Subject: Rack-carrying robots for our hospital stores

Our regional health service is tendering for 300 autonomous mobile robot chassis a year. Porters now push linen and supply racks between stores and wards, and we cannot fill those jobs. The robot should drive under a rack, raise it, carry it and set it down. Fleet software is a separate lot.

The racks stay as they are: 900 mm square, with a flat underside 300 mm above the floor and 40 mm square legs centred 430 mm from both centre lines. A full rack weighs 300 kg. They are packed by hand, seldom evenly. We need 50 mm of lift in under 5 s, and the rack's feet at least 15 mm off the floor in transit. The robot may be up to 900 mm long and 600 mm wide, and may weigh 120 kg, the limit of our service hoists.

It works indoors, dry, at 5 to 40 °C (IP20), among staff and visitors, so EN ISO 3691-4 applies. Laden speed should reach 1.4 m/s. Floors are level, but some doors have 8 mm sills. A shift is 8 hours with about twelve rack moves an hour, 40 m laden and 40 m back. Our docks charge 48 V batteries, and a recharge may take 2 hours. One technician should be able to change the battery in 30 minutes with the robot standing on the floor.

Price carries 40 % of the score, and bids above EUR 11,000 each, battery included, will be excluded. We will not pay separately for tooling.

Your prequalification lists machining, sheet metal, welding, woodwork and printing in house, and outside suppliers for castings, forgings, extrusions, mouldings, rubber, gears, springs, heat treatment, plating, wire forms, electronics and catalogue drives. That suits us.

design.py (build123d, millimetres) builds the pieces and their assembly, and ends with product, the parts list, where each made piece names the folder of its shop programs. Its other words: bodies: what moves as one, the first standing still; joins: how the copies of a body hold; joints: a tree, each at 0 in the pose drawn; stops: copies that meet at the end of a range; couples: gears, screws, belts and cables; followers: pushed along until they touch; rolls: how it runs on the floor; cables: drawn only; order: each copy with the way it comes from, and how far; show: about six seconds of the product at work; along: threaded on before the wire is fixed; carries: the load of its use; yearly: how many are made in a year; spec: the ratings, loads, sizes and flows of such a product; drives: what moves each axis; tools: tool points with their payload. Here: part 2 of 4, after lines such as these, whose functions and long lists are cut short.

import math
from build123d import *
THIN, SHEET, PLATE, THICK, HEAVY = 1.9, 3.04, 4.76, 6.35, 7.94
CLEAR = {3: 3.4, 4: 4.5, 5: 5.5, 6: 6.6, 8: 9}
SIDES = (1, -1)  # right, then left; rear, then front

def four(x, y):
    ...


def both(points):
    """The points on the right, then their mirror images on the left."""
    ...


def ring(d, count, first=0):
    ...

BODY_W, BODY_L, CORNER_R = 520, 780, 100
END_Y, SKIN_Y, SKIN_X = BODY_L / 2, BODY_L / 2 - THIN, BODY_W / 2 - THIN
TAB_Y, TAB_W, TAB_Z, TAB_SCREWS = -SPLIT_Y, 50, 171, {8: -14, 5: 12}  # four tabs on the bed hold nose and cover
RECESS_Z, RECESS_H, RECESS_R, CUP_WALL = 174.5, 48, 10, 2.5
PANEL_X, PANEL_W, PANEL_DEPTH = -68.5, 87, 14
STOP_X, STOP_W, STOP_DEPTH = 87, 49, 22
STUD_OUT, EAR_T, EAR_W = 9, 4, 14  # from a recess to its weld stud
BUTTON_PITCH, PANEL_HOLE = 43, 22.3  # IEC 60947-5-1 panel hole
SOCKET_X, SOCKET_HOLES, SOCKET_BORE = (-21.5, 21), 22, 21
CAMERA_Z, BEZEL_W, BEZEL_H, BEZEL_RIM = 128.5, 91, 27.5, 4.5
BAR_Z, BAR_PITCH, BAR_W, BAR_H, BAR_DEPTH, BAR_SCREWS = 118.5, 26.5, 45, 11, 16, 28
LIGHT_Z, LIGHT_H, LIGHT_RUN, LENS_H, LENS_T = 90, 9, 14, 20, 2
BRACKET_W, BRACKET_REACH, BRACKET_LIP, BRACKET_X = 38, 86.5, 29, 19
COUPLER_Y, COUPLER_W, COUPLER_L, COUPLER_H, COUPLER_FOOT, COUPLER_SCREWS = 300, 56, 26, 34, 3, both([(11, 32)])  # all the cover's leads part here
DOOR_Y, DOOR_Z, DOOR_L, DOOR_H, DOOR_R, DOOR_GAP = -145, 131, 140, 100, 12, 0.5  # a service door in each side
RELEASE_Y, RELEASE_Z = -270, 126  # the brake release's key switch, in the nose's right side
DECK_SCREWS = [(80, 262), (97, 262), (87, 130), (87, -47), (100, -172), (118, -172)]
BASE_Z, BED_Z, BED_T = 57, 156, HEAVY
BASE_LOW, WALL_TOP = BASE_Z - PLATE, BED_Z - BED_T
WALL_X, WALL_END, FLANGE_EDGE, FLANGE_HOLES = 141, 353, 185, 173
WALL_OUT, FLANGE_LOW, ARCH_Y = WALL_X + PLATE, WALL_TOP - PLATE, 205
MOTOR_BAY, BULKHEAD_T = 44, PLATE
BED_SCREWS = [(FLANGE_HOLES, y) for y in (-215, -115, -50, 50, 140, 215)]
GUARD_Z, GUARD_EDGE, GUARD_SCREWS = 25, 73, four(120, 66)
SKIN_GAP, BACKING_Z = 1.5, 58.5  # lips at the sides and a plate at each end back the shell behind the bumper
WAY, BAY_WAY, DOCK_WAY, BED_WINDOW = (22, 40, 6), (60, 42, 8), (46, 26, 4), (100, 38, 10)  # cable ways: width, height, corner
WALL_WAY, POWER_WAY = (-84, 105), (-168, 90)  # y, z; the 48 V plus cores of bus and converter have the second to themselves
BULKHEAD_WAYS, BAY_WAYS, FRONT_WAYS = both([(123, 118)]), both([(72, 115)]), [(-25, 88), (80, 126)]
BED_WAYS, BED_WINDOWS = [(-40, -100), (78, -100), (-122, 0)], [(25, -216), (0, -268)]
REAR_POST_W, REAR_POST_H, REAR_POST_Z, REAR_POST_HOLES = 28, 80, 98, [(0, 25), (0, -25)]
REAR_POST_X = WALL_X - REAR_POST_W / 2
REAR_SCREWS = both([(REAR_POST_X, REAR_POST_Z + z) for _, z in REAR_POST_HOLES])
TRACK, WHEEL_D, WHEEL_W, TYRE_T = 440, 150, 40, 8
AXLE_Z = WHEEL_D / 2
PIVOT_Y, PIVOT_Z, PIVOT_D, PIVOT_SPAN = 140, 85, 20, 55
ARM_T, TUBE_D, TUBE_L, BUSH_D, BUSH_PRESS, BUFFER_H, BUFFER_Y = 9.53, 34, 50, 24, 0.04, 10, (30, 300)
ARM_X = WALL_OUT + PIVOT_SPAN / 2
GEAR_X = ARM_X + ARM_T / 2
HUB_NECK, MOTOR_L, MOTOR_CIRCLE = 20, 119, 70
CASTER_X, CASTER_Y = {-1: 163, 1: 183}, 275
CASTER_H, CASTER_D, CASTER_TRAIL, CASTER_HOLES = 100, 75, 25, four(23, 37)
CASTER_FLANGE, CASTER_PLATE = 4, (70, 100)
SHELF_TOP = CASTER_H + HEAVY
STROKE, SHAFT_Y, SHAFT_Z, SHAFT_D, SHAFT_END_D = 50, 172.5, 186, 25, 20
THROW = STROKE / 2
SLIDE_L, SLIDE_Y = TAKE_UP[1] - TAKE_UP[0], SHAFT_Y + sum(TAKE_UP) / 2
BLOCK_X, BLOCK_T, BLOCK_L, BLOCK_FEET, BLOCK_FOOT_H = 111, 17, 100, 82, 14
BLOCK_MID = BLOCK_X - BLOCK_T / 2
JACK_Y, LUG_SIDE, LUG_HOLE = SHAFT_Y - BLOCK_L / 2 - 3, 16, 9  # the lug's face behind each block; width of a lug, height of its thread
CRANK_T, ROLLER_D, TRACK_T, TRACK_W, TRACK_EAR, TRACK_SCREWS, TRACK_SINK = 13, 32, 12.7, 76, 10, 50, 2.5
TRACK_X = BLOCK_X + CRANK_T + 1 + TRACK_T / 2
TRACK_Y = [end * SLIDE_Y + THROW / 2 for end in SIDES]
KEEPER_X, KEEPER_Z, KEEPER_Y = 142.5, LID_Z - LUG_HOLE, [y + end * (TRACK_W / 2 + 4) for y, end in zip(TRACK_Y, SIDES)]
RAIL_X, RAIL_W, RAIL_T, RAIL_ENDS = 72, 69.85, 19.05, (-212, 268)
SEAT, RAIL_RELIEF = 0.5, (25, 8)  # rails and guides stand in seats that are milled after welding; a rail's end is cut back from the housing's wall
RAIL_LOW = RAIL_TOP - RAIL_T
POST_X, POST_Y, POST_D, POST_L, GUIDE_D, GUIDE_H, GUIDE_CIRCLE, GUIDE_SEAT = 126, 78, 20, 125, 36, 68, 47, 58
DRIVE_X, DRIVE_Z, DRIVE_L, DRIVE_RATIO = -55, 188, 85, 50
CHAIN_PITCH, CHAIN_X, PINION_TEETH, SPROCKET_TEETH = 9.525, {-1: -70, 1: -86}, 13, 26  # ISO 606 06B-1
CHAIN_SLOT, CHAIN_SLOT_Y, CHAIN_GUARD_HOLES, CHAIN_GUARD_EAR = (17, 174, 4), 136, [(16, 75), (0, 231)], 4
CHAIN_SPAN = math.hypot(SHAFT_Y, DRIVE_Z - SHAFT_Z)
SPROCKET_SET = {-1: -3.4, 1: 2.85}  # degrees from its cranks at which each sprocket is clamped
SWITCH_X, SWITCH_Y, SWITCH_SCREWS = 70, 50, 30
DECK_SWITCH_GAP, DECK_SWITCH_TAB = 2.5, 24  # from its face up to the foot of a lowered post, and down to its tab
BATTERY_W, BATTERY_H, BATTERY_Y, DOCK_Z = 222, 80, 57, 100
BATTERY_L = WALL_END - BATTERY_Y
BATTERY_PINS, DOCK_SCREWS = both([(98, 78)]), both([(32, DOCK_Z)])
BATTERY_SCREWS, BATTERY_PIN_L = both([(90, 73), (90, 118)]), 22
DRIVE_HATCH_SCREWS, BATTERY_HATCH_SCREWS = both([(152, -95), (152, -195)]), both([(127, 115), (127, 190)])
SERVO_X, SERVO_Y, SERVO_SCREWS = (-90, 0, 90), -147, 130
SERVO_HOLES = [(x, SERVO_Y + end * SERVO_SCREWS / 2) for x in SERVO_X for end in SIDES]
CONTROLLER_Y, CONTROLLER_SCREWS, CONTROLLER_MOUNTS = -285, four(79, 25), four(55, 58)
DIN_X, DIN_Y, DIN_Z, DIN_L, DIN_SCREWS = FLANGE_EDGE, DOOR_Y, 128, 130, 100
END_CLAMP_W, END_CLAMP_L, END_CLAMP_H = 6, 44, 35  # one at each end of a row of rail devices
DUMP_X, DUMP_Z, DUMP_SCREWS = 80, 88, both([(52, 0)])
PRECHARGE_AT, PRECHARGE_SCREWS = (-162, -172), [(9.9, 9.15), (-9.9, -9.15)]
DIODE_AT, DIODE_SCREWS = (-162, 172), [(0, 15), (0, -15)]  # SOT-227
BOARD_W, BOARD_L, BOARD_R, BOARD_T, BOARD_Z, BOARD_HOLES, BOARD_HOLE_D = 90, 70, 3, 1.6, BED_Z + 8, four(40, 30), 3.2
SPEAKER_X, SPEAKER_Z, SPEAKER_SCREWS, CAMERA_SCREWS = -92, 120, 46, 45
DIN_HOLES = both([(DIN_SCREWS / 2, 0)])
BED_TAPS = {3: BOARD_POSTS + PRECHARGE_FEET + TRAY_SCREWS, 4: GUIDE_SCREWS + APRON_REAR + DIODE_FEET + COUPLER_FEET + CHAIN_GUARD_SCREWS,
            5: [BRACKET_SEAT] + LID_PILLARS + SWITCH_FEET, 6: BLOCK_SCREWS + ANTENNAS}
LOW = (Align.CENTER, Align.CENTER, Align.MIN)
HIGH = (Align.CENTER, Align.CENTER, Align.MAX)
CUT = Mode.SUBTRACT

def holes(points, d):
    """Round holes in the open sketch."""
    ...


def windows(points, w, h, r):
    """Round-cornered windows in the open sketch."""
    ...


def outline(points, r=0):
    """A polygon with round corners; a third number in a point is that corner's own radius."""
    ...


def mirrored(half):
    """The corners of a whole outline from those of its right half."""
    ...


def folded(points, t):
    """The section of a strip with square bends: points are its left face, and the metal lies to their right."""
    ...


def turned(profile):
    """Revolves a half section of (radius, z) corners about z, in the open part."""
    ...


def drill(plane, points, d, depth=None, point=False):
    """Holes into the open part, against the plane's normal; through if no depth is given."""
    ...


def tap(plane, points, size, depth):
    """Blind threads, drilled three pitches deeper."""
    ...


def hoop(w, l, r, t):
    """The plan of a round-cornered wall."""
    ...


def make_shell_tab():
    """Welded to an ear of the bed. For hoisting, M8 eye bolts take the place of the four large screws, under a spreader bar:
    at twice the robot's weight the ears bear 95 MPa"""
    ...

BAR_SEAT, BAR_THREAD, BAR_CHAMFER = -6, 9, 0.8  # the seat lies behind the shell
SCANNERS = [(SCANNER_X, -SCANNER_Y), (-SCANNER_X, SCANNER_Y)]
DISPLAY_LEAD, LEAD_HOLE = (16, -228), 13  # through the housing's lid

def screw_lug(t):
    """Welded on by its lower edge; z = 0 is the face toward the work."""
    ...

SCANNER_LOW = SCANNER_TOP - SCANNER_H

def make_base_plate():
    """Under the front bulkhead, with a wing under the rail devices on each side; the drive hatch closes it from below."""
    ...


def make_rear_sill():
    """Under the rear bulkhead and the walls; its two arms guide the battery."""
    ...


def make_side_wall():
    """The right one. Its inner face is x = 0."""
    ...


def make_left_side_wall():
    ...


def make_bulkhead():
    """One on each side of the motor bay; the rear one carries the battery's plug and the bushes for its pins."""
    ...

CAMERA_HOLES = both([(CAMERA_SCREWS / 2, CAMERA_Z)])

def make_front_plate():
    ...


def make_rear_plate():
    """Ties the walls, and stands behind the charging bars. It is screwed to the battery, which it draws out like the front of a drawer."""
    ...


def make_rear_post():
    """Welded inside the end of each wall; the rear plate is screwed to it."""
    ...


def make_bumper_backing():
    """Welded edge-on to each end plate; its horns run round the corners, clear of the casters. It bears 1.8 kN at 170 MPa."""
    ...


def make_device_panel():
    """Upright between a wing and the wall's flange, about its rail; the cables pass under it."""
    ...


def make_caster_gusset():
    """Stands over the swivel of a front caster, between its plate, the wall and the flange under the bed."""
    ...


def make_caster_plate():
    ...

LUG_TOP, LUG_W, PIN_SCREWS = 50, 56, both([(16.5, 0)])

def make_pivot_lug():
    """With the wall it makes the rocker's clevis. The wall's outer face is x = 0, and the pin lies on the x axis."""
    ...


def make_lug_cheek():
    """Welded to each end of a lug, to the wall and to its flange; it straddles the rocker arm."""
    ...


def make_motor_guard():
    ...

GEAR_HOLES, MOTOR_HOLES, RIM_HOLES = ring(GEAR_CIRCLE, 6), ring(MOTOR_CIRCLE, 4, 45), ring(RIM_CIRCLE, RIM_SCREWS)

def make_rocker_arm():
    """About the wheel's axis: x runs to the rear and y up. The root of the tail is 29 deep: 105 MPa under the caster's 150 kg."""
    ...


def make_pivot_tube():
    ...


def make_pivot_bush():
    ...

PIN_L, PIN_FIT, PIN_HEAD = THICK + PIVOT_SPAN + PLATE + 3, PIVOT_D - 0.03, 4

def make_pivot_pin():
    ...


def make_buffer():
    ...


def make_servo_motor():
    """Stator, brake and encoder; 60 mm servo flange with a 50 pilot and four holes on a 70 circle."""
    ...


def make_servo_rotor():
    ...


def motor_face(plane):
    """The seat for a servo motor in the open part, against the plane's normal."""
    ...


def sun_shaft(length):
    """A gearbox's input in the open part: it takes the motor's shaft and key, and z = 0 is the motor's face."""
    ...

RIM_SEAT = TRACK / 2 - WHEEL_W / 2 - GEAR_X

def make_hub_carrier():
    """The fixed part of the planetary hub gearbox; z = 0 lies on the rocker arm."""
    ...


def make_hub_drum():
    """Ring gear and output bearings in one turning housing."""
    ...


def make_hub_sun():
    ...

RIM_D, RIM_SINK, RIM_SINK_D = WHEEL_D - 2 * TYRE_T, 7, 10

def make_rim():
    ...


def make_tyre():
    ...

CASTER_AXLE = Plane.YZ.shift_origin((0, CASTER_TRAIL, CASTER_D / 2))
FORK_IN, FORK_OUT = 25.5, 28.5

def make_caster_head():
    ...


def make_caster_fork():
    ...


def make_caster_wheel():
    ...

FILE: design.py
# ---- Lift
def make_lift_bed(seats=True):
    """Four ears reach out to the shell. The guides' seats are milled in one plane after welding."""
    tip, near, far = SKIN_X - HEAVY, TAB_Y - TAB_W / 2, TAB_Y + TAB_W / 2
    half = [(97, -314), (97, -264), (132, -264), (142, -far), (tip, -far, 0), (tip, -near, 0), (183, -near),
            (183, near), (tip, near, 0), (tip, far, 0), (194, far), (183, 264), (48, 264), (48, 314)]
    with BuildPart() as part:
        with BuildSketch():
            add(outline(mirrored(half), 6))
            for size, points in BED_TAPS.items():
                holes(points, size)
            holes(both(BED_SCREWS), CLEAR[5])
            windows(both([(FLANGE_HOLES + 7, BUFFER_Y[0])]), 32, 18, 8)  # the buffers' nuts
            holes(four(POST_X, POST_Y), POST_D + 8.3)
            windows(both([(BLOCK_X + 14.5, y) for y in TRACK_Y]), 29, 72, 3)  # cranks and rollers
            for end in SIDES:
                windows([(CHAIN_X[end], end * CHAIN_SLOT_Y)], *CHAIN_SLOT)
            windows([(DRIVE_X + 78, 0)], 170, 76, 3)  # gearbox
            windows([(-5, 200)], 90, 70, 10)
            windows(BED_WINDOWS, *BED_WINDOW)
            windows(BED_WAYS, *WAY)
        extrude(amount=BED_T)
        if seats:
            drill(Plane.XY.offset(BED_T), four(POST_X, POST_Y), GUIDE_SEAT, SEAT)
    return part.part


DRIVE_HOLES, DRIVE_PILOT, DRIVE_SINK = ring(70, 4, 45), 60, 13.44


def make_gearbox_plate():
    """About the gearbox's axis; it stands on the bed, and its middle dips through the bed's window."""
    foot = BED_Z - DRIVE_Z
    with BuildPart() as part:
        with BuildSketch():
            add(outline(mirrored([(35, -41, 3), (35, foot, 0), (66, foot, 0), (66, -12, 8), (36, 40, 10)])))
            holes([(0, 0)], DRIVE_PILOT)
        extrude(amount=THICK)
        with Locations(Plane.XY.offset(THICK)), Locations(*DRIVE_HOLES):
            CounterSinkHole(CLEAR[6] / 2, DRIVE_SINK / 2, counter_sink_angle=90)
    return part.part


def make_lift_gearbox():
    """Two planetary stages in an 80 mm frame; z = 0 is its output flange."""
    with BuildPart() as part:
        turned([(0, -DRIVE_L), (40, -DRIVE_L), (40, -58), (39, -57), (39, -15), (40, -14), (40, 0), (DRIVE_PILOT / 2 - 0.02, 0), (DRIVE_PILOT / 2 - 0.02, 3), (0, 3)])
        motor_face(Plane.YX.offset(DRIVE_L))
        drill(Plane.XY.offset(3), [(0, 0)], 25.1, 43)
        drill(Plane.XY, [(0, 0)], 16.1)
        drill(Plane.XY, DRIVE_HOLES, 6, 12)
    return part.part


def make_lift_sun():
    with BuildPart() as part:
        sun_shaft(DRIVE_L - 40.5)
    return part.part


def make_lift_output():
    with BuildPart() as part:
        turned([(0, -39.9), (12.5, -39.9), (12.5, 4), (10, 4), (10, 38.5), (9.5, 39), (0, 39)])
        with Locations((0, 9.5, 22)):
            Box(6, 6, 28)  # DIN 6885 key
    return part.part


def pitch_radius(teeth):
    return CHAIN_PITCH / 2 / math.sin(math.pi / teeth)


def toothed(teeth):
    """An ISO 606 sprocket's face, with straight flanks"""
    radius = pitch_radius(teeth)
    with BuildSketch(mode=Mode.PRIVATE) as sketch:
        Circle(radius + 2.7)
        with PolarLocations(radius, teeth, start_angle=90):
            add(outline([(-7.3, 0, 3.2), (4, -5.5), (4, 5.5)]), mode=CUT)
    return sketch.sketch


def keyway(d, width, depth):
    """A bore with its DIN 6885 keyway toward +y, through the open part."""
    drill(Plane.XY, [(0, 0)], d)
    Box(width, d / 2 + depth, 200, align=(Align.CENTER, Align.MIN, Align.CENTER), mode=CUT)


SET_SCREW = Plane(origin=(0, 0, 0), x_dir=(0, 1, 0), z_dir=(1, 0, 0))


HUB_R, HUB_L, SHAFT_FIT = 27, 31, SHAFT_D - 0.02  # the shaft is g6
HUB_SCREWS, HUB_SEAT, SLIT = [(19.5, 12), (19.5, 25)], 7, 2


def make_sprocket():
    """Its slit hub clamps at any angle and passes 170 N m. Both hubs are tightened from above at mid-stroke,
    with the loaded runs taut and all four rollers on gauge blocks: the shafts then agree within 0.3 degrees."""
    with BuildPart() as part:
        extrude(toothed(SPROCKET_TEETH), 2.65, both=True)
        Cylinder(HUB_R, HUB_L, align=LOW)
        drill(Plane.XY, [(0, 0)], SHAFT_D)
        with Locations((0, 0, 4)):
            for width, high in ((SLIT, HUB_L), (2 * HUB_R + 2, SLIT)):
                Box(width, HUB_R + 1, high, align=(Align.CENTER, Align.MIN, Align.MIN), mode=CUT)
        drill(SET_SCREW, HUB_SCREWS, 6)
        drill(SET_SCREW.offset(HUB_R), HUB_SCREWS, CLEAR[6], HUB_R)
        drill(SET_SCREW.offset(HUB_R), HUB_SCREWS, 11, HUB_R - HUB_SEAT)
    return part.part


def make_twin_sprocket():
    apart = CHAIN_X[-1] - CHAIN_X[1]
    with BuildPart() as part:
        for z in (0, apart):
            extrude(Plane.XY.offset(z) * toothed(PINION_TEETH), 2.65, both=True)
        Cylinder(15, apart, align=LOW)
        keyway(20, 6, 2.8)
        drill(SET_SCREW.offset(16), [(0, apart / 2)], 5, 8)
    return part.part


def make_chain():
    """56 links, the small sprocket at the origin and the large one on +x; side plates as two bands, and rollers on the straight runs only"""
    small, large = pitch_radius(PINION_TEETH), pitch_radius(SPROCKET_TEETH)
    lean = math.asin((large - small) / CHAIN_SPAN)

    def loop(grow):
        a, b = [(x - (r + grow) * math.sin(lean), (r + grow) * math.cos(lean)) for x, r in ((0, small), (CHAIN_SPAN, large))]
        with BuildSketch(mode=Mode.PRIVATE) as sketch:
            with BuildLine():
                Line(a, b)
                ThreePointArc(b, (CHAIN_SPAN + large + grow, 0), (b[0], -b[1]))
                Line((b[0], -b[1]), (a[0], -a[1]))
                ThreePointArc((a[0], -a[1]), (-small - grow, 0), a)
            make_face()
        return sketch.sketch
    runs = [2.4 * CHAIN_PITCH + k * CHAIN_PITCH for k in range(14)]
    rollers = [(s * math.cos(lean) - small * math.sin(lean), way * (s * math.sin(lean) + small * math.cos(lean))) for s in runs for way in SIDES]
    with BuildPart() as part:
        for z in (2.86, -5.36):
            with BuildSketch(Plane.XY.offset(z)):
                add(loop(4.1))
                add(loop(-4.1), mode=CUT)
            extrude(amount=2.5)
        with Locations(*rollers):
            Cylinder(3.17, 5.72)
            Cylinder(1.64, 13.5)
    return part.part


def make_chain_guard():
    """Shuts a chain's slot from below, against battery and leads. Its ramp lies 1.5 under the lower run and carries it when slack.
    z = 0 is the bed's underside, and y runs out from the gearbox."""
    width, length, _ = CHAIN_SLOT
    near, far, wall, floor, crossing = CHAIN_SLOT_Y - length / 2 + 0.5, CHAIN_SLOT_Y + length / 2, 2.5, -8.5, 113
    with BuildPart() as part:
        side = outline([(near, 0), (near, -wall), (crossing - 5, -wall, 20), (SHAFT_Y, floor - wall, 20), (far + wall, floor - wall, 3), (far + wall, 0)])
        extrude(Plane.YZ * side, width / 2 + wall, both=True)
        with BuildSketch():
            with Locations(*CHAIN_GUARD_HOLES):
                RectangleRounded(16, 16, 3)
        extrude(amount=-CHAIN_GUARD_EAR)
        extrude(Plane.YZ * outline([(crossing, 0), (SHAFT_Y + 8, floor, 30), (far, floor, 2), (far, 0)]), width / 2, both=True, mode=CUT)
        extrude(Plane.YZ * outline([(near + 5, 0), (near + 15, 6.2, 6), (crossing, 0)]), width / 2 - 1, both=True)
        drill(Plane.XY, CHAIN_GUARD_HOLES, CLEAR[4])
    return part.part


def make_jack_lug():
    """On the bed; its set screw pushes a pillow block outward to take up the chain, and stays as the block's stop."""
    return screw_lug(HEAVY)


BEARING_D, BEARING_W, BEARING_RING, BLOCK_BORE = 42, 12, 27, 37  # 6004-2RS
BEARING_SEAT = BEARING_D - 0.02  # N7


def block_outline():
    foot, half = BED_Z - SHAFT_Z, BLOCK_L / 2
    return outline(mirrored([(half, foot, 1), (half, foot + BLOCK_FOOT_H, 1), (27, foot + BLOCK_FOOT_H, 5), (27, 27, 25)]))


def block_slots():
    with BuildSketch(mode=Mode.PRIVATE) as sketch:
        with Locations(*both([(BLOCK_FEET / 2, -BLOCK_T / 2)])):
            SlotCenterToCenter(SLIDE_L, CLEAR[6])
    return sketch.sketch


def make_pillow_block():
    """About the shaft; the bearing goes in from z = 0."""
    with BuildPart() as part:
        extrude(block_outline(), -BLOCK_T)
        drill(Plane.XY, [(0, 0)], BLOCK_BORE)
        drill(Plane.XY, [(0, 0)], BEARING_SEAT, BEARING_W)
        Cone(BEARING_SEAT / 2, BEARING_SEAT / 2 + 0.5, 0.5, align=HIGH, mode=CUT)
        extrude(Plane.XZ * block_slots(), SHAFT_Z - BED_Z, mode=CUT)
    return part.part


def sleeve(bore, outside, length):
    with BuildPart() as part:
        Cylinder(outside / 2, length, align=LOW)
        Cylinder(bore / 2, length, align=LOW, mode=CUT)
    return part.part


SHAFT_TIP, SHOULDER_X, CRANK_KEY_L = BLOCK_X + CRANK_T - 0.5, BLOCK_X - BEARING_W, 12
JOURNAL, CRANK_SEAT = SHAFT_END_D + 0.012, SHAFT_END_D - 0.02  # m5 and g6: each part passes only over seats smaller than its own
SHAFT_HALF = [(SHAFT_FIT / 2, SHOULDER_X - 0.5), (SHAFT_FIT / 2 - 0.5, SHOULDER_X), (JOURNAL / 2, SHOULDER_X), (JOURNAL / 2, BLOCK_X - 0.6),
              (CRANK_SEAT / 2, BLOCK_X - 0.5), (CRANK_SEAT / 2, SHAFT_TIP - 0.5), (CRANK_SEAT / 2 - 0.5, SHAFT_TIP), (0, SHAFT_TIP)]
KEYWAY_X, KEYWAY_L, KEYWAY_W, KEYWAY_FLOOR = BLOCK_X + 8, 21, 6, SHAFT_END_D / 2 - 3.5  # they run out at the ends


def make_lift_shaft():
    with BuildPart() as part:
        turned([(r, -z) for r, z in reversed(SHAFT_HALF)] + SHAFT_HALF)
        with BuildSketch(Plane.ZX.offset(KEYWAY_FLOOR)):
            with Locations(*both([(KEYWAY_X, 0)])):
                SlotOverall(KEYWAY_L, KEYWAY_W)
        extrude(amount=8, mode=CUT)
    return part.part


def make_crank_key():
    """Square-ended, to bear over its whole length: 65 MPa at the rated load."""
    with BuildPart() as part:
        Box(6, 6, CRANK_KEY_L, align=(Align.CENTER, Align.MIN, Align.CENTER))
    return part.part


CRANK_R, CRANK_TIP, CRANK_BOSS, CRANK_LOCK, STUD_D = 20, 13, SHAFT_D, 7, 12


def crank_outline():
    lean = math.asin((CRANK_R - CRANK_TIP) / THROW)
    a, b = [(r * math.cos(lean), y - r * math.sin(lean)) for r, y in ((CRANK_R, 0), (CRANK_TIP, -THROW))]
    with BuildSketch(mode=Mode.PRIVATE) as sketch:
        with BuildLine():
            Line(b, a)
            ThreePointArc(a, (0, CRANK_R), (-a[0], a[1]))
            Line((-a[0], a[1]), (-b[0], b[1]))
            ThreePointArc((-b[0], b[1]), (0, -THROW - CRANK_TIP), b)
        make_face()
    return sketch.sketch


def make_crank():
    """The boss, at z = 0, bears on the bearing's inner ring."""
    with BuildPart() as part:
        extrude(Plane.XY.offset(1) * crank_outline(), CRANK_T - 1)
        Cylinder(CRANK_BOSS / 2, 1, align=LOW)
        keyway(SHAFT_END_D, 6, 2.8)
        drill(Plane.XY, [(0, -THROW)], STUD_D)
        drill(Plane.ZX.offset(CRANK_R), [(CRANK_LOCK, 0)], 5, 10)  # set screw, on the key
    return part.part


def make_follower_stud():
    with BuildPart() as part:
        turned([(0, -12), (6, -12), (6, 0), (11, 0), (11, 1), (8.5, 1), (8.5, 14), (11, 14), (11, 15), (0, 15)])
        with BuildSketch(Plane.XY.offset(15)):
            RegularPolygon(3, 6, major_radius=False)
        extrude(amount=-5, mode=CUT)
    return part.part


TRACK_RUN, TRACK_FACE, TRACK_LOW = THROW + SLIDE_L + 2, ROLLER_D / 2, -3
TRACK_UP, TRACK_THREAD = RAIL_LOW + TRACK_SINK - SHAFT_Z + THROW, 13.5
EAR_TOP = KEEPER_Z - 3 - STROKE - 1.5 - (SHAFT_Z - THROW)  # 1.5 under its keeper when the deck is up


def track_arch(stock=0):
    """The room for the roller, open below."""
    half = TRACK_RUN / 2 + TRACK_FACE - stock
    return outline(mirrored([(half, TRACK_LOW - 12, 7), (half, TRACK_FACE - stock, 14)]))


def make_track(stock=0):
    """About its roller, on which it only rests: the motor can't pull the deck down, and the last of the stroke,
    when the rack stands on its own legs, closes with the deck's 170 N. The blank has stock in the arch and on its seat."""
    body, ear = TRACK_W / 2, TRACK_W / 2 + TRACK_EAR
    with BuildPart() as part:
        with BuildSketch():
            add(outline(mirrored([(ear, TRACK_LOW, 4), (ear, EAR_TOP, 1), (body, EAR_TOP, 1), (body, TRACK_UP + stock, 0)])))
            add(track_arch(stock), mode=CUT)
            windows([(0, 47)], 48, 28, 8)
        extrude(amount=TRACK_T)
        tap(Plane.ZX.offset(TRACK_UP), [(TRACK_T / 2, side * TRACK_SCREWS / 2) for side in SIDES], 6, TRACK_THREAD)
    return part.part


# With 0.18 of play in one short bush, a post may lean by 7 mrad as the deck bends, and still runs free
POST_FIT, POST_THREAD, POST_FLATS, POST_SINK = POST_D - 0.2, 17, 14, 4
POST_PROFILE = [(0, -POST_L), (POST_FIT / 2 - 1, -POST_L), (POST_FIT / 2, 3 - POST_L), (POST_FIT / 2, POST_SINK - 0.5), (POST_FIT / 2 - 0.5, POST_SINK), (0, POST_SINK)]


def make_guide_post():
    """Its two flats stand in a slot of the rail, which holds it against the screw's torque and lets it find its bush."""
    with BuildPart() as part:
        turned(POST_PROFILE)
        with Locations(*[(side * (POST_FLATS + POST_D) / 2, 0, -0.5) for side in SIDES]):
            Box(POST_D, POST_D, POST_D, align=LOW, mode=CUT)
        tap(Plane.XY.offset(POST_SINK), [(0, 0)], 8, POST_THREAD)
    return part.part


GUIDE_FLANGE, GUIDE_BUSH_L, WIPER_D, WIPER_H = 7, 25, 28, 5
GUIDE_OUTSIDE = [(13.5, -6), (14, -5.5), (14, 0), (28, 0), (28, GUIDE_FLANGE), (GUIDE_D / 2, GUIDE_FLANGE), (GUIDE_D / 2, GUIDE_H - 1), (GUIDE_D / 2 - 1, GUIDE_H)]
GUIDE_INSIDE = [(WIPER_D / 2 + 0.5, GUIDE_H), (WIPER_D / 2, GUIDE_H - 0.5), (WIPER_D / 2, GUIDE_H - WIPER_H), (BUSH_D / 2 + 0.5, GUIDE_H - WIPER_H),
                (BUSH_D / 2, GUIDE_H - WIPER_H - 0.5), (BUSH_D / 2, GUIDE_H - WIPER_H - GUIDE_BUSH_L), (11, GUIDE_H - WIPER_H - GUIDE_BUSH_L), (11, -6)]
GUIDE_HOLES = ring(GUIDE_CIRCLE, 4, 45)[1:]


def make_guide_housing():
    with BuildPart() as part:
        turned(GUIDE_OUTSIDE + GUIDE_INSIDE)
        drill(Plane.XY, GUIDE_HOLES, CLEAR[4])
    return part.part


RAIL_POSTS = [(POST_X, end * POST_Y) for end in SIDES]
RAIL_TRACKS = [(TRACK_X, y + end * TRACK_SCREWS / 2) for y in TRACK_Y for end in SIDES]
RAIL_SINK, RAIL_SINK_D, SEAT_LEAD_IN = {6: 8, 8: 9}, {6: 11, 8: 15}, 0.6
# Slots in the rail's underside: middles, straight length, width, depth
RAIL_SEATS = {"posts": (RAIL_POSTS, 15, POST_FLATS + 0.4, POST_SINK), "tracks": ([(TRACK_X, y) for y in TRACK_Y], TRACK_W + 0.4, TRACK_T + 0.6, TRACK_SINK)}


def make_right_rail():
    with BuildPart() as part:
        with Locations((RAIL_X, RAIL_ENDS[0], 0)):
            Box(RAIL_W, RAIL_ENDS[1] - RAIL_ENDS[0], RAIL_T, align=Align.MIN)
        top = Plane.XY.offset(RAIL_T)
        drill(top, DECK_SCREWS, 5)
        for size, points in ((6, RAIL_TRACKS), (8, RAIL_POSTS)):
            drill(top, points, CLEAR[size])
            drill(top, points, RAIL_SINK_D[size], RAIL_SINK[size])
        for middles, length, width, depth in RAIL_SEATS.values():
            with BuildSketch():
                with Locations(*middles):
                    SlotCenterToCenter(length, width, rotation=90)
            extrude(amount=depth, mode=CUT)
        underside = part.faces().sort_by(Axis.Z)[0]
        chamfer([edge for seat in underside.inner_wires() if len(seat.edges()) > 1 for edge in seat.edges()], SEAT_LEAD_IN)
        with Locations((RAIL_X, RAIL_ENDS[1] - RAIL_RELIEF[0], 0)):
            Box(RAIL_W, *RAIL_RELIEF, align=Align.MIN, mode=CUT)
    return part.part


def make_left_rail():
    with BuildPart() as part:
        add(mirror(make_right_rail(), Plane.YZ, mode=Mode.PRIVATE))
    return part.part


def make_switch_bracket():
    high = SHAFT_Z - BED_Z
    with BuildPart() as part:
        extrude(Plane.YZ * folded([(SWITCH_Y, high + 14), (SWITCH_Y, 0), (-SWITCH_Y, 0), (-SWITCH_Y, high + 14)], SHEET), 14, both=True)
        drill(Plane.XY, [(0, end * SWITCH_SCREWS) for end in SIDES], CLEAR[5])
        drill(Plane.XZ, [(0, high)], 12.5)
    return part.part


SWITCH_FACE, SWITCH_L = 32, 38


def make_lift_switch():
    with BuildPart() as part:
        turned([(0, 0), (5, 0), (5, 1), (6, 1), (6, SWITCH_L - 4), (4, SWITCH_L - 4), (4, SWITCH_L), (0, SWITCH_L)])
    return part.part


def make_switch_tab():
    """Welded inside the right wall. Its switch looks up at the foot of the rear post, so it sees the deck itself and not the cranks."""
    with BuildPart() as part:
        with BuildSketch():
            add(outline([(-12, -12, 6), (WALL_X - POST_X, -12), (WALL_X - POST_X, 12), (-12, 12, 6)]))
            holes([(0, 0)], 12.5)
        extrude(amount=SHEET)
    return part.part


def make_flag_collar():
    """DIN 705 collar; the head of its screw passes the lift switches."""
    with BuildPart() as part:
        Cylinder(20, 16)
        drill(Plane.XY, [(0, 0)], SHAFT_D)
        drill(SET_SCREW.offset(21), [(0, 0)], 8, 10)
    return part.part


# ---- Electrics
BATTERY_TAPS = [(x, z - BASE_LOW) for x, z in BATTERY_SCREWS]


def make_battery():
    """The front face is y = 0, with a blind-mate socket and two locating pins."""
    with BuildPart() as part:
        Box(BATTERY_W, BATTERY_L, BATTERY_H, align=(Align.CENTER, Align.MIN, Align.MIN))
        fillet(part.edges(), 4)
        with Locations(Plane.XZ), Locations(*[(x, z - BASE_LOW) for x, z in BATTERY_PINS]):
            Cylinder(5, BATTERY_PIN_L, align=LOW)
        chamfer(part.edges().group_by(Axis.Y)[0], 2)
        with Locations((0, 0, DOCK_Z - BASE_LOW)):
            Box(44.6, 28, 22.6, mode=CUT)
        drill(Plane.ZX.offset(BATTERY_L), [(z, x) for x, z in BATTERY_TAPS], 5, 10)
    return part.part


def make_battery_plug():
    with BuildPart() as part:
        with BuildSketch():
            RectangleRounded(76, 34, 4)
        extrude(amount=3)
        with Locations((0, 0, 5)):
            Box(44, 22, 32)
        chamfer(part.edges().group_by(Axis.Z)[-1], 1.5)
        drill(Plane.XY, [(x, 0) for x, _ in DOCK_SCREWS], CLEAR[4])
    return part.part


def make_battery_hatch():
    """The floor of the battery's bay: the pack slides on it to its plug and back."""
    with BuildPart() as part:
        with BuildSketch():
            add(outline(mirrored([(144, GUARD_EDGE + 3), (144, ARCH_Y), (108, 228), (108, 280)]), 6))
            holes(BATTERY_HATCH_SCREWS, CLEAR[5])
        extrude(amount=PLATE)
    return part.part


def make_drive_hatch():
    """Carries servo drives and controller, gives their heat to the air below, and drops out with them."""
    with BuildPart() as part:
        with BuildSketch():
            add(outline(mirrored([(160, -GUARD_EDGE - 2), (160, -203), (118, -216), (90, -240), (90, -WALL_END - PLATE)]), 6))
            holes(DRIVE_HATCH_SCREWS, CLEAR[5])
            holes(SERVO_HOLES + [(x, CONTROLLER_Y + y) for x, y in CONTROLLER_MOUNTS], 4)
        extrude(amount=PLATE)
    return part.part


def edge_trim(way, t):
    """Lines a cable way in a plate of that thickness."""
    w, h, r = way
    with BuildPart() as part:
        extrude(hoop(w, h, r, 1.2), t)
        for z in (-1, t):
            extrude(Plane.XY.offset(z) * hoop(w + 4, h + 4, r + 2, 3.2), 1)
    return part.part


def make_cable_clip():
    """The cable runs along y."""
    with BuildPart() as part:
        Box(12, 12, 1, align=LOW)
        with BuildSketch(Plane.XZ):
            add(outline(mirrored([(4.6, 1, 0), (4.6, 10.5, 4)])))
            add(outline(mirrored([(3.6, 1, 0), (3.6, 9.5, 3)])), mode=CUT)
        extrude(amount=2.5, both=True)
    return part.part


SERVO_H = 32
SERVO_SOCKETS = {"supply": (-20, -44), "bus": (20, -44), "link": (-20, -16), "stop": (20, -16), "24 V": (-20, 16), "release": (20, 16), "motor": (-20, 44), "encoder": (20, 44),
                 "resistor": (0, -30)}


def sockets(places, z, w=18, l=11):
    """Keyed sockets that stand 6 high on the open part."""
    with Locations(Plane.XY.offset(z)), Locations(*places):
        Box(w, l, 6, align=LOW)
        with Locations((0, l / 2, 0)):
            Box(3, 2, 6, align=LOW)


def make_servo_drive():
    with BuildPart() as part:
        with BuildSketch():
            RectangleRounded(76, SERVO_SCREWS + 12, 4)
            holes([(0, end * SERVO_SCREWS / 2) for end in SIDES], CLEAR[4])
        extrude(amount=3)
        Box(76, SERVO_SCREWS - 12, SERVO_H, align=LOW)
        sockets(SERVO_SOCKETS.values(), SERVO_H)
    return part.part


def make_controller_tray():
    with BuildPart() as part:
        with BuildSketch():
            RectangleRounded(174, 132, 8)
            holes(CONTROLLER_MOUNTS, CLEAR[4])
            holes(CONTROLLER_SCREWS, 4)
            windows([(0, 0)], 90, 60, 10)
        extrude(amount=PLATE)
    return part.part


def make_damper():
    with BuildPart() as part:
        turned([(0, -6), (2, -6), (2, 0), (6, 0), (5.5, 5), (6, 10), (2, 10), (2, 4), (0, 4)])
    return part.part


CONTROLLER_H = 36
CONTROLLER_SOCKETS = [(x, y) for y in (-34, 0, 34) for x in (-56, -28, 0, 28, 56)]


def make_controller():
    with BuildPart() as part:
        with BuildSketch():
            RectangleRounded(170, 70, 4)
            holes(CONTROLLER_SCREWS, CLEAR[4])
        extrude(amount=3)
        Box(146, 100, CONTROLLER_H, align=LOW)
        sockets(CONTROLLER_SOCKETS, CONTROLLER_H, 16)
    return part.part


def make_din_rail():
    """EN 60715 rail, 35 x 7.5."""
    with BuildPart() as part:
        section = outline(mirrored([(12.5, 1), (12.5, 7.5), (17.5, 7.5), (17.5, 6.5), (13.5, 6.5), (13.5, 0)]))
        extrude(Plane.XZ * section, DIN_L / 2, both=True)
        drill(Plane.XY, [(y, x) for x, y in DIN_HOLES], CLEAR[4])
    return part.part


DIN_HALF, DIN_SHOULDER, DIN_NOSE, DIN_TIERS = 45, 48, 66, {18: 29, 36: 39}  # depth of a wire's entry: place of its screw
DIN_FOOT = [(17.55, 7.5), (17.55, 6.45), (17, 6.45), (19, 3)]  # hooks over a flange of the EN 60715 rail


def din_columns(width):
    count = round(width / 12)
    return [(k + 0.5) * width / count - width / 2 for k in range(count)]


def din_device(width, lever=False):
    """A DIN 43880 case that snaps on the rail. Wires enter above and below in two tiers; screws and lever face the door."""
    with BuildPart() as part:
        section = outline(mirrored(DIN_FOOT + [(DIN_HALF, 3), (DIN_HALF, DIN_SHOULDER), (22.5, DIN_SHOULDER), (22.5, DIN_NOSE)]))
        extrude(Plane.XZ * section, width / 2, both=True)
        drill(Plane.XY.offset(DIN_SHOULDER), both([(x, y) for x in DIN_TIERS.values() for y in din_columns(width)]), 5.5, 1)
        for side in SIDES:
            drill(Plane.YZ.offset(side * DIN_HALF + (side < 0)), [(y, z) for z in DIN_TIERS for y in din_columns(width)], 7.5, 1)
        if lever:
            with Locations((6, 0, DIN_NOSE)):
                Box(8, 12, 3, align=LOW)
    return part.part


def make_end_clamp():
    """Its steel claw bites the rail's flanges and keeps the devices from sliding along it."""
    with BuildPart() as part:
        section = outline(mirrored(DIN_FOOT + [(END_CLAMP_L / 2, 3), (END_CLAMP_L / 2, END_CLAMP_H, 3)]))
        extrude(Plane.XZ * section, END_CLAMP_W / 2, both=True)
    return part.part


def make_braking_resistor():
    with BuildPart() as part:
        with BuildSketch():
            RectangleRounded(115, 40, 3)
            holes(DUMP_SCREWS, CLEAR[4])
        extrude(amount=2)
        Box(92, 40, 20, align=LOW)
    return part.part

def make_precharge_resistor():
    with BuildPart() as part:
        with BuildSketch():
            Rectangle(28, 27)
            holes(PRECHARGE_SCREWS, CLEAR[3])
        extrude(amount=2)
        Box(13, 27, 14.5, align=LOW)
        with Locations(Plane.XZ.shift_origin((0, 0, 8))):
            Cylinder(1.5, 48)
    return part.part


DIODE_H, DIODE_TERMINALS = 12, [(0, 7.5), (0, -7.5)]


def make_charging_diode():
    with BuildPart() as part:
        with BuildSketch():
            RectangleRounded(25, 38, 5)
            holes(DIODE_SCREWS, CLEAR[4])
        extrude(amount=2)
        Box(25, 22, DIODE_H, align=LOW)
    return part.part


def make_board():
    with BuildPart() as part:
        with BuildSketch():
            RectangleRounded(BOARD_W, BOARD_L, BOARD_R)
            holes(BOARD_HOLES, BOARD_HOLE_D)
        extrude(amount=BOARD_T)
    return part.part


make_power_board = make_output_board = make_board


def make_depth_camera():
    with BuildPart() as part:
        with BuildSketch():
            SlotOverall(90, 25)
        extrude(amount=25)
        drill(Plane.XY.offset(25), [(-28, 0), (-8, 0), (10, 0), (28, 0)], 9, 1)
        drill(Plane.YX, [(0, x) for x, _ in CAMERA_HOLES], 3, 5)
    return part.part


def make_speaker():
    with BuildPart() as part:
        with BuildSketch():
            SlotCenterToCenter(SPEAKER_SCREWS, 9)
            holes(both([(SPEAKER_SCREWS / 2, 0)]), CLEAR[3])
        extrude(amount=3)
        turned([(0, 0), (18, 0), (18, 12), (16, 12), (5, 8), (0, 9)])
    return part.part


def make_antenna():
    with BuildPart() as part:
        turned([(0, -6), (3, -6), (3, 0), (8, 0), (8, 6), (5, 9), (4.5, 40, 4), (0, 40)])
    return part.part


# ---- Panel fittings; z = 0 is the floor of the recess
def make_stop_button():
    with BuildPart() as part:
        turned([(0, -14), (11, -14), (11, 0), (14, 0), (14, 4), (9, 5), (9, 10), (15, 11), (15, 16.5, 2), (9, 20, 12), (0, 21)])
    return part.part


def make_stop_contacts():
    """Ring nut and two normally closed contacts"""
    with BuildPart() as part:
        Cylinder(14.5, 8, align=HIGH)
        with Locations((0, 0, -8)):
            Box(28, 28, 26, align=HIGH)
        drill(Plane.XY, [(0, 0)], 22, 13)
    return part.part


def make_push_button():
    with BuildPart() as part:
        turned([(0, -28), (8, -28), (8, -20), (11, -20), (11, 0), (12, 0), (12, 1), (10, 2.2), (8.2, 2.2), (8.2, 0.5), (6.8, 0.5), (6.8, 2), (0, 2.2)])
    return part.part


def make_release_switch():
    """Flush, and worked only by its key"""
    with BuildPart() as part:
        turned([(0, -28), (8, -28), (8, -20), (11, -20), (11, 0), (12.5, 0), (12.5, 0.6), (11.5, 1.4), (7, 1.4), (7, 1), (0, 1)])
        Box(2, 8, 20, mode=CUT)
    return part.part


def socket_body(width):
    """A flanged socket with its hinged cap shut, in the open part."""
    with BuildSketch(mode=Mode.PRIVATE) as flange:
        RectangleRounded(width, width, 2)
    extrude(flange.sketch, 3)
    Cylinder(SOCKET_BORE / 2 - 0.2, 20, align=HIGH)
    turned([(0, 3), (11.5, 3), (11.5, 8), (10.5, 9), (0, 9)])
    with Locations((0, width / 2 - 1, 0)):
        Box(17, 10, 7, align=LOW)
    drill(Plane.XY, four(SOCKET_HOLES / 2, SOCKET_HOLES / 2), 2.4)


def make_charger_socket():
    with BuildPart() as part:
        socket_body(29)
        drill(Plane.XY.offset(9), both([(5.3, -1)]), 3, 1.5)
    return part.part


def make_network_socket():
    with BuildPart() as part:
        socket_body(31)
        jack = outline(mirrored([(1.5, -5), (1.5, -3.5), (3, -3.5), (3, -2), (5.5, -2), (5.5, 4)]))
        extrude(Plane.XY.offset(9) * jack, -1, mode=CUT)
    return part.part


# ---- Standard fasteners: diameter and height of the head, and the key
HEADS = {"ISO4762": {3: (5.5, 3, 2.5), 4: (7, 4, 3), 5: (8.5, 5, 4), 6: (10, 6, 5), 8: (13, 8, 6)},
         "ISO7380": {3: (5.7, 1.65, 2), 4: (7.6, 2.2, 2.5), 5: (9.5, 2.75, 3), 8: (14, 4.4, 5)},
         "ISO10642": {6: (13.44, 3.72, 4)},
         "DIN7984": {5: (8.5, 3.5, 3)},
         "ISO4026": {5: (5, 3, 2.5), 6: (6, 3.5, 3)},
         "ISO4017": {8: (13, 5.3, 0)},
         "TAPPING": {2.2: (4.2, 1.8, 1.3)}}


def screw(name):
    standard, size = name.split()
    d, length = (float(v) for v in size.lstrip("M").split("x"))
    across, high, drive = HEADS[standard][d]
    r, rim = d / 2, across / 2
    cap = [(r, 0), (rim, 0), (rim, 0.9 * high), (0.9 * rim, high), (0, high)]
    head = {"ISO4762": cap, "DIN7984": cap,
            "ISO7380": [(r, 0), (rim, 0), (rim, 0.15 * high), (0.9 * rim, 0.4 * high), (0.45 * rim, high), (0, high)],
            "TAPPING": [(r, 0), (rim, 0), (rim, 0.6 * high), (0.65 * rim, high), (0, high)],
            "ISO10642": [(r, -high), (rim, 0), (0, 0)]}.get(standard, [(r, 0), (0, 0)])
    with BuildPart() as part:
        turned([(0, -length), (0.8 * r, -length), (r, 0.2 * r - length), *head])
        with BuildSketch(Plane.XY.offset(head[-1][1])):
            RegularPolygon((drive or across) / 2, 6, major_radius=False)
        extrude(amount=-0.55 * high if drive else high, mode=CUT if drive else Mode.ADD)
    return part.part


def nut(d, flats, high):
    with BuildPart() as part:
        with BuildSketch():
            RegularPolygon(flats / 2, 6, major_radius=False)
            Circle(d / 2, mode=CUT)
        extrude(amount=high)
    return part.part


def pillar(d, flats, high):
    """Hexagon spacer, with a stud below and a thread above."""
    with BuildPart() as part:
        with BuildSketch():
            RegularPolygon(flats / 2, 6, major_radius=False)
        extrude(amount=high)
        Cylinder(d / 2, 6, align=HIGH)
        drill(Plane.XY.offset(high), [(0, 0)], d, min(high - 2, 10))
    return part.part


def make_insert():
    with BuildPart() as part:
        turned([(1.5, -4), (2, -4), (2, 0), (1.5, 0)])
    return part.part


def make_weld_stud():
    with BuildPart() as part:
        turned([(0, -0.02), (5, -0.02), (5, 1.2), (2, 1.2), (2, 10), (0, 10)])
    return part.part


# ---- Places
def facing(origin, way, up=(0, 0, 1)):
    """Local z along the way, local y up."""
    return Plane(origin, x_dir=Vector(up).cross(Vector(way)), z_dir=way).location


def outward(side, x, y, z):
    return facing((side * x, y, z), (side, 0, 0))


def on_end(end, x, y, z):
    """On the front (-1) or rear (1) of the body, looking out."""
    return facing((x, end * y, z), (0, end, 0))


def each(place, points, z=0):
    return [place * Pos(x, y, z) for x, y in points]


def level(points, z):
    return each(Pos(), points, z)


FLIP = Rot(180, 0, 0)
CASTERS = [(side, end) for end in (-1, 1) for side in SIDES]  # front right, front left, rear right, rear left
caster_feet = [Pos(side * CASTER_X[end], end * CASTER_Y, 0) for side, end in CASTERS]
caster_heads = [foot * Rot(0, 0, 90 * (end < 0)) for foot, (_, end) in zip(caster_feet, CASTERS)]
caster_forks = [foot * Rot(0, 0, 180 * (end < 0)) for foot, (_, end) in zip(caster_feet, CASTERS)]
caster_axles = [fork * CASTER_AXLE.location for fork in caster_forks]
hubs = [outward(side, GEAR_X, 0, AXLE_Z) for side in SIDES]
pins = [outward(side, WALL_OUT + PIVOT_SPAN + THICK, PIVOT_Y, PIVOT_Z) for side in SIDES]
cheeks = [Pos(side * WALL_OUT, PIVOT_Y + end * (LUG_W + THICK) / 2, PIVOT_Z) * Rot(0, 0, 180 * (side < 0)) * Plane.XZ.offset(-THICK / 2).location for side in SIDES for end in SIDES]
ways = [on_end(end, x, MOTOR_BAY, z) for end in (-1, 1) for x, z in BULKHEAD_WAYS]
ways += [place * Rot(0, 0, 90) for place in [on_end(-1, x, WALL_END, z) for x, z in FRONT_WAYS] + [outward(side, WALL_X, *POWER_WAY) for side in SIDES]]
bay_ways = [outward(side, WALL_X, *WALL_WAY) for side in SIDES] + [on_end(-1, x, MOTOR_BAY, z) for x, z in BAY_WAYS]
gussets = [Pos(side * WALL_OUT, -CASTER_Y, SHELF_TOP) * Rot(0, 0, 180 * (side < 0)) * Plane.XZ.offset(-PLATE / 2).location for side in SIDES]
buffers = level(both([(FLANGE_HOLES, y) for y in BUFFER_Y]), FLANGE_LOW)
rims = [hub * Pos(0, 0, RIM_SEAT) for hub in hubs]
lift_drive = facing((DRIVE_X, 0, DRIVE_Z), (-1, 0, 0))
motors = [hub * Pos(0, 0, -HUB_NECK) for hub in hubs] + [facing((DRIVE_X + DRIVE_L, 0, DRIVE_Z), (-1, 0, 0), (0, -1, 0))]
pinion = facing((CHAIN_X[-1], 0, DRIVE_Z), (-1, 0, 0))
shafts = [outward(1, 0, end * SHAFT_Y, SHAFT_Z) for end in (-1, 1)]  # front, rear
blocks = [outward(side, BLOCK_X, end * SHAFT_Y, SHAFT_Z) for end in (-1, 1) for side in SIDES]
followers = [block * Pos(0, -THROW, CRANK_T) for block in blocks]
sprockets = [shaft * Pos(0, 0, CHAIN_X[end]) * Rot(0, 0, SPROCKET_SET[end]) for shaft, end in zip(shafts, (-1, 1))]
chains = [Plane((CHAIN_X[end], 0, DRIVE_Z), x_dir=(0, end * SHAFT_Y, SHAFT_Z - DRIVE_Z), z_dir=(1, 0, 0)).location for end in (-1, 1)]
jacks = [facing((side * BLOCK_MID, end * JACK_Y, BED_Z + LUG_HOLE), (0, -end, 0)) for end in (-1, 1) for side in SIDES]
keepers = [facing((side * KEEPER_X, y, KEEPER_Z), (side, 0, 0), (0, 0, -1)) for side in SIDES for y in KEEPER_Y]
chain_guards = [Pos(CHAIN_X[end], 0, WALL_TOP) * Rot(0, 0, 180 * (end < 0)) for end in (-1, 1)]
guides = [Pos(x, y, BED_Z - SEAT) * Rot(0, 0, math.degrees(math.atan2(math.copysign(1, y), math.copysign(1, x))) - 45) for x, y in four(POST_X, POST_Y)]
switches = [on_end(end, SWITCH_X, end * SHAFT_Y + SWITCH_FACE, SHAFT_Z) for end in SIDES]
deck_switch = Pos(POST_X, POST_Y, RAIL_LOW - POST_L - DECK_SWITCH_GAP)
switch_seats = [place * Pos(0, 0, SWITCH_Y - SWITCH_FACE) for place in switches] + [deck_switch * Pos(0, 0, -DECK_SWITCH_TAB)]
collar = shafts[1] * Pos(0, 0, SWITCH_X)
corners = [Pos(sx * (BODY_W / 2 - CORNER_R), sy * (END_Y - CORNER_R), LIGHT_Z + LIGHT_H / 2) * Rot(0, 0, turn) for (sx, sy), turn in zip(four(1, 1), (0, -90, 90, 180))]
brackets = {end: Pos(BRACKET_X, end * SKIN_Y, BED_Z) * Rot(0, 0, -90 * end) for end in SIDES}
tabs = [outward(end, end * side * (SKIN_X - HEAVY / 2) - HEAVY / 2, end * TAB_Y, TAB_Z) for side, end in CASTERS]
tab_screws = {size: [outward(side, BODY_W / 2, end * (TAB_Y + y), TAB_Z) for side, end in CASTERS] for size, y in TAB_SCREWS.items()}
coupler = Pos(BRACKET_X, COUPLER_Y, BED_Z)
panel_cups = [on_end(end, PANEL_X, SKIN_Y, RECESS_Z) for end in (-1, 1)]
stop_cups = [on_end(end, STOP_X, SKIN_Y, RECESS_Z) for end in (-1, 1)]
studs = [place * Pos(side * (width / 2 + STUD_OUT), 0, 0) * FLIP for places, width in ((panel_cups, PANEL_W), (stop_cups, STOP_W)) for place in places for side in SIDES]
buttons = each(panel_cups[0], both([(BUTTON_PITCH / 2, 0)]), THIN - PANEL_DEPTH)
socket_seats = each(panel_cups[1], [(x, 0) for x in SOCKET_X], THIN - PANEL_DEPTH)
stops = [place * Pos(0, 0, THIN - STOP_DEPTH) for place in stop_cups]
doors = [outward(side, SKIN_X, DOOR_Y, DOOR_Z) for side in SIDES]
release = outward(1, BODY_W / 2, RELEASE_Y, RELEASE_Z)
holder = on_end(1, 0, SKIN_Y, BAR_Z)
bars = [holder * Pos(0, end * BAR_PITCH / 2, BAR_SEAT) * FLIP for end in SIDES]
bezel = on_end(-1, 0, END_Y, CAMERA_Z)
scanner_seats = [Pos(x, y, SCANNER_LOW) * Rot(0, 0, 180 * (x < 0)) for x, y in SCANNERS]
front_plate, rear_plate = (on_end(end, 0, WALL_END, 0) for end in (-1, 1))
dump = front_plate * Pos(DUMP_X, DUMP_Z, PLATE)
panels = [outward(side, DIN_X, DIN_Y, DIN_Z) for side in SIDES]
dock = on_end(1, 0, MOTOR_BAY + BULKHEAD_T, DOCK_Z)
SERVO_Z, TRAY_LOW, HATCH_LOW = BASE_LOW, BASE_LOW + 10, BASE_LOW - PLATE
controller_tray = Pos(0, CONTROLLER_Y, TRAY_LOW)
# Rail devices: name, side, place along the rail, width
DIN_DEVICES = [("Contactor", -1, -44.5, 27), ("Contactor", -1, -17.5, 27), ("Main breaker", -1, 4.75, 17.5), ("Charging breaker", -1, 22.25, 17.5), ("Contactor", -1, 44.5, 27),
               ("Converter 24 V", 1, -22.5, 70), ("Safety relay", 1, 35, 45)]
DIN_WIDTH = {name: width for name, _, _, width in DIN_DEVICES}
DIN_ROW = {side: sum(width for _, at, _, width in DIN_DEVICES if at == side) for side in SIDES}
end_clamps = [outward(side, DIN_X, DIN_Y + end * (DIN_ROW[side] + END_CLAMP_W) / 2, DIN_Z) * Rot(0, 0, 90) for side in SIDES for end in SIDES]
# Cable clips on top of the bed and under it: x, y, turn
CLIPS_ABOVE = [(-160, -120, 0), (-160, -20, 0), (-160, 61, 0), (-139, 256, 90), (-70, -307, 0), (-55, 242, 90), (-48, -305, 0), (-43, 256, 90),
               (2, 158, 0), (33, 58, 90), (42, 160, 0), (50, 237, 0), (59, -290, 90), (64, -187, 0), (64, -64, 0), (68, -260, 0), (69, 46, 90), (75, 98, 90), (84, -136, 0),
               (84, -70, 0), (105, -46, 90), (133, 254, 90), (137, 38, 90), (152, -248, 0), (154, -51, 0), (154, 116, 0), (158, -202, 0), (162, -72, 0)]
CLIPS_BELOW = [(-90, -303, 0), (-90, -7, 0), (-48, -236, 0), (0, -182, 0), (0, -82, 0), (90, -268, 90), (96, -145, 0)]
# And inside the walls: side, y, z
WALL_CLIPS = [(-1, -223, 130), (-1, -123, 130), (-1, 210, 116), (-1, 224, 126), (1, -332, 134), (1, -232, 134), (1, -221, 120), (1, -132, 134), (1, -124, 120),
              (1, 148, 128), (1, 210, 116), (1, 249, 128)]
clips = [Pos(x, y, BED_Z) * Rot(0, 0, turn) for x, y, turn in CLIPS_ABOVE] + [Pos(x, y, WALL_TOP) * Rot(0, 0, turn) * FLIP for x, y, turn in CLIPS_BELOW]
WING_CLIPS = [(240, -192), (240, -120)]  # the nose's bumper lead, clear of the caster
DECK_CLIP = (DISPLAY_LEAD[0], -215)
SCANNER_SPACER = SCANNER_LOW - PLATE - WALL_TOP


def din_places(wanted):
    return [outward(side, DIN_X, DIN_Y + y, DIN_Z) * Rot(0, 0, 90) for name, side, y, _ in DIN_DEVICES if name == wanted]


# All screws and studs of casters, rockers, wheels, lift and hatches go in with medium-strength thread locker
SCREWS = {"Caster screw": "ISO4762 M8x12", "Caster axle": "ISO4017 M8x70", "Gearbox screw": "ISO4762 M6x20", "Motor screw": "ISO4762 M5x16", "Rim screw": "ISO4762 M5x40",
          "Guard screw": "ISO7380 M5x8", "Pin screw": "ISO4762 M4x10", "Pillar screw": "ISO7380 M4x12",
          "Bed screw": "ISO4762 M5x14", "Drive screw": "ISO10642 M6x16", "Block screw": "ISO4762 M6x25", "Guide screw": "ISO4762 M4x12",
          "Crank set screw": "ISO4026 M5x6", "Pinion set screw": "ISO4026 M5x5", "Hub screw": "ISO4762 M6x20", "Jack screw": "ISO4026 M6x20", "Keeper screw": "ISO4762 M6x20",
          "Flag screw": "ISO4017 M8x12", "Door screw": "ISO7380 M4x5", "Resistor screw": "ISO7380 M4x6", "Precharge screw": "ISO4762 M3x8", "Diode screw": "ISO4762 M4x8",
          "Switch screw": "ISO4762 M5x8", "Track screw": "ISO4762 M6x20", "Post screw": "ISO4762 M8x20", "Deck screw": "DIN7984 M5x16", "Lid screw": "ISO7380 M5x8",
          "Bracket screw": "ISO4762 M5x10", "Tray screw": "ISO7380 M3x8", "Plate screw": "ISO7380 M4x10", "Cover screw": "ISO4762 M3x10", "Socket screw": "TAPPING 2.2x9.5",
          "Holder screw": "ISO7380 M3x6", "Bar screw": "ISO4762 M5x14", "Scanner screw": "ISO7380 M4x10", "Levelling screw": "ISO4762 M5x30", "Plug screw": "ISO4762 M4x8",
          "Hatch screw": "ISO7380 M5x10", "Battery screw": "ISO7380 M5x12", "Servo screw": "ISO4762 M4x8", "Controller screw": "ISO4762 M4x8",
          "Damper screw": "ISO7380 M4x10", "Rail screw": "ISO7380 M4x6",
          "Board screw": "ISO4762 M3x6", "Camera screw": "ISO4762 M3x8", "Speaker screw": "ISO4762 M3x8",
          "Hoist screw": "ISO7380 M8x12", "Shell screw": "ISO7380 M5x10", "Rear screw": "ISO4762 M6x12", "Coupler screw": "ISO4762 M4x8", "Trough screw": "ISO7380 M4x10"}


def put(piece, places):
    """Copies of a piece; a name stands for that screw."""
    shape = screw(SCREWS[piece]) if isinstance(piece, str) else piece
    return [place * shape for place in places]


def around(places, points, z=0, turn=Pos()):
    return [seat * turn for place in places for seat in each(place, points, z)]


def set_screws(places, z, top):
    return [place * Pos(0, 0, z) * SET_SCREW.offset(top).location for place in places]


if __name__ == "__main__":
    assembly = Compound(children=[
        Pos(0, 0, BASE_LOW) * make_base_plate(),  # Base plate-1
        Pos(0, 0, BASE_LOW) * make_rear_sill(),  # Rear sill-1
        Pos(WALL_X, 0, BASE_Z) * make_side_wall(),  # Side wall-1
        Pos(-WALL_X, 0, BASE_Z) * make_left_side_wall(),  # Left side wall-1
        *put(make_bulkhead(), [on_end(end, 0, MOTOR_BAY, 0) for end in (-1, 1)]),  # Bulkhead
        front_plate * make_front_plate(),  # Front plate-1
        *put(make_rear_post(), [on_end(1, side * REAR_POST_X, WALL_END - HEAVY, REAR_POST_Z) for side in SIDES]),  # Rear post
        rear_plate * make_rear_plate(),  # Rear plate-1
        *put("Rear screw", each(rear_plate, REAR_SCREWS, PLATE)),  # Rear screw
        *put(make_bumper_backing(), [Pos(0, 0, BACKING_Z) * Rot(0, 0, turn) for turn in (180, 0)]),  # Bumper backing
        *put(make_device_panel(), [panel * Pos(0, 0, -SHEET) for panel in panels]),  # Device panel
        *put(make_caster_gusset(), gussets),  # Caster gusset
        *put(make_caster_plate(), [head * Pos(0, 0, CASTER_H) for head in caster_heads]),  # Caster plate
        *put(make_pivot_lug(), [Pos(side * WALL_OUT, PIVOT_Y, PIVOT_Z) * Rot(0, 0, 180 * (side < 0)) for side in SIDES]),  # Pivot lug
        *put(make_lug_cheek(), cheeks),  # Lug cheek
        *put(edge_trim(WAY, PLATE), ways),  # Way trim
        *put(edge_trim(BAY_WAY, PLATE), bay_ways),  # Bay trim
        on_end(-1, 0, MOTOR_BAY, DOCK_Z) * edge_trim(DOCK_WAY, PLATE),  # Middle trim-1
        make_motor_guard(),  # Motor guard-1
        *put("Guard screw", around([Pos()], GUARD_SCREWS, BASE_LOW - SHEET, FLIP)),  # Guard screw
        *put(make_buffer(), buffers),  # Buffer
        *put(nut(6, 10, 7), [place * Pos(0, 0, PLATE) for place in buffers]),  # Buffer nut

        *put(make_rocker_arm(), [outward(1, side * ARM_X - ARM_T / 2, 0, AXLE_Z) for side in SIDES]),  # Rocker arm
        *put(make_pivot_tube(), [outward(side, ARM_X, PIVOT_Y, PIVOT_Z) for side in SIDES]),  # Pivot tube
        *put(make_pivot_bush(), [outward(way, way * side * ARM_X + TUBE_L / 2, PIVOT_Y, PIVOT_Z) for side in SIDES for way in SIDES]),  # Pivot bush
        *put(make_pivot_pin(), pins),  # Pivot pin
        *put("Pin screw", around(pins, PIN_SCREWS, PIN_HEAD)),  # Pin screw
        *put(make_hub_carrier(), hubs),  # Hub carrier
        *put(make_hub_drum(), hubs),  # Hub drum
        *put(make_hub_sun(), motors[:2]),  # Hub sun
        *put("Gearbox screw", around(hubs, GEAR_HOLES, -ARM_T, FLIP)),  # Gearbox screw
        *put(make_servo_motor(), motors),  # Servo motor
        *put(make_servo_rotor(), motors),  # Servo rotor
        *put("Motor screw", around(motors, MOTOR_HOLES, -8, FLIP)),  # Motor screw
        *put(make_rim(), rims),  # Rim
        *put(make_tyre(), rims),  # Tyre
        *put("Rim screw", around(rims, RIM_HOLES, WHEEL_W - RIM_SINK)),  # Rim screw
        *put(make_caster_head(), caster_heads),  # Caster head
        *put(make_caster_fork(), caster_forks),  # Caster fork
        *put(make_caster_wheel(), [axle * Pos(0, 0, side * 12.7) for axle in caster_axles for side in SIDES]),  # Caster wheel
        *put("Caster axle", [axle * Pos(0, 0, FORK_OUT) for axle in caster_axles]),  # Caster axle
        *put(nut(8, 13, 9.2), [axle * Pos(0, 0, -FORK_OUT) * FLIP for axle in caster_axles]),  # Caster nut
        *put("Caster screw", around(caster_heads, CASTER_HOLES, CASTER_H - CASTER_FLANGE, FLIP)),  # Caster screw

        Pos(0, 0, WALL_TOP) * make_lift_bed(),  # Lift bed-1
        *put("Bed screw", level(both(BED_SCREWS), BED_Z)),  # Bed screw
        *put(edge_trim(WAY, BED_T), level(BED_WAYS, WALL_TOP)),  # Bed trim
        *put(edge_trim(BED_WINDOW, BED_T), level(BED_WINDOWS, WALL_TOP)),  # Window trim
        *put(make_cable_clip(), clips),  # Cable clip
        *put(make_cable_clip(), [facing((side * WALL_X, y, z), (-side, 0, 0), (0, 1, 0)) for side, y, z in WALL_CLIPS]),  # Wall clip
        *put(make_cable_clip(), level(WING_CLIPS, BASE_Z)),  # Wing clip
        *put(make_shell_tab(), tabs),  # Shell tab
        lift_drive * make_gearbox_plate(),  # Gearbox plate-1
        lift_drive * make_lift_gearbox(),  # Lift gearbox-1
        motors[2] * make_lift_sun(),  # Lift sun-1
        lift_drive * make_lift_output(),  # Lift output-1
        *put("Drive screw", each(lift_drive, DRIVE_HOLES, THICK)),  # Drive screw
        pinion * make_twin_sprocket(),  # Twin sprocket-1
        *put("Pinion set screw", set_screws([pinion], (CHAIN_X[-1] - CHAIN_X[1]) / 2, 15)),  # Pinion set screw
        *put(make_chain(), chains),  # Chain
        *put(make_chain_guard(), chain_guards),  # Chain guard
        *put("Trough screw", around(chain_guards, CHAIN_GUARD_HOLES, -CHAIN_GUARD_EAR, FLIP)),  # Trough screw
        *put(make_jack_lug(), jacks),  # Jack lug
        *put("Jack screw", [place * Pos(0, 0, JACK_Y + BLOCK_L / 2 - SHAFT_Y + 20) for place in jacks]),  # Jack screw
        *put(nut(6, 10, 3), [place * Pos(0, 0, HEAVY) for place in jacks]),  # Jack nut
        *put(make_pillow_block(), blocks),  # Pillow block
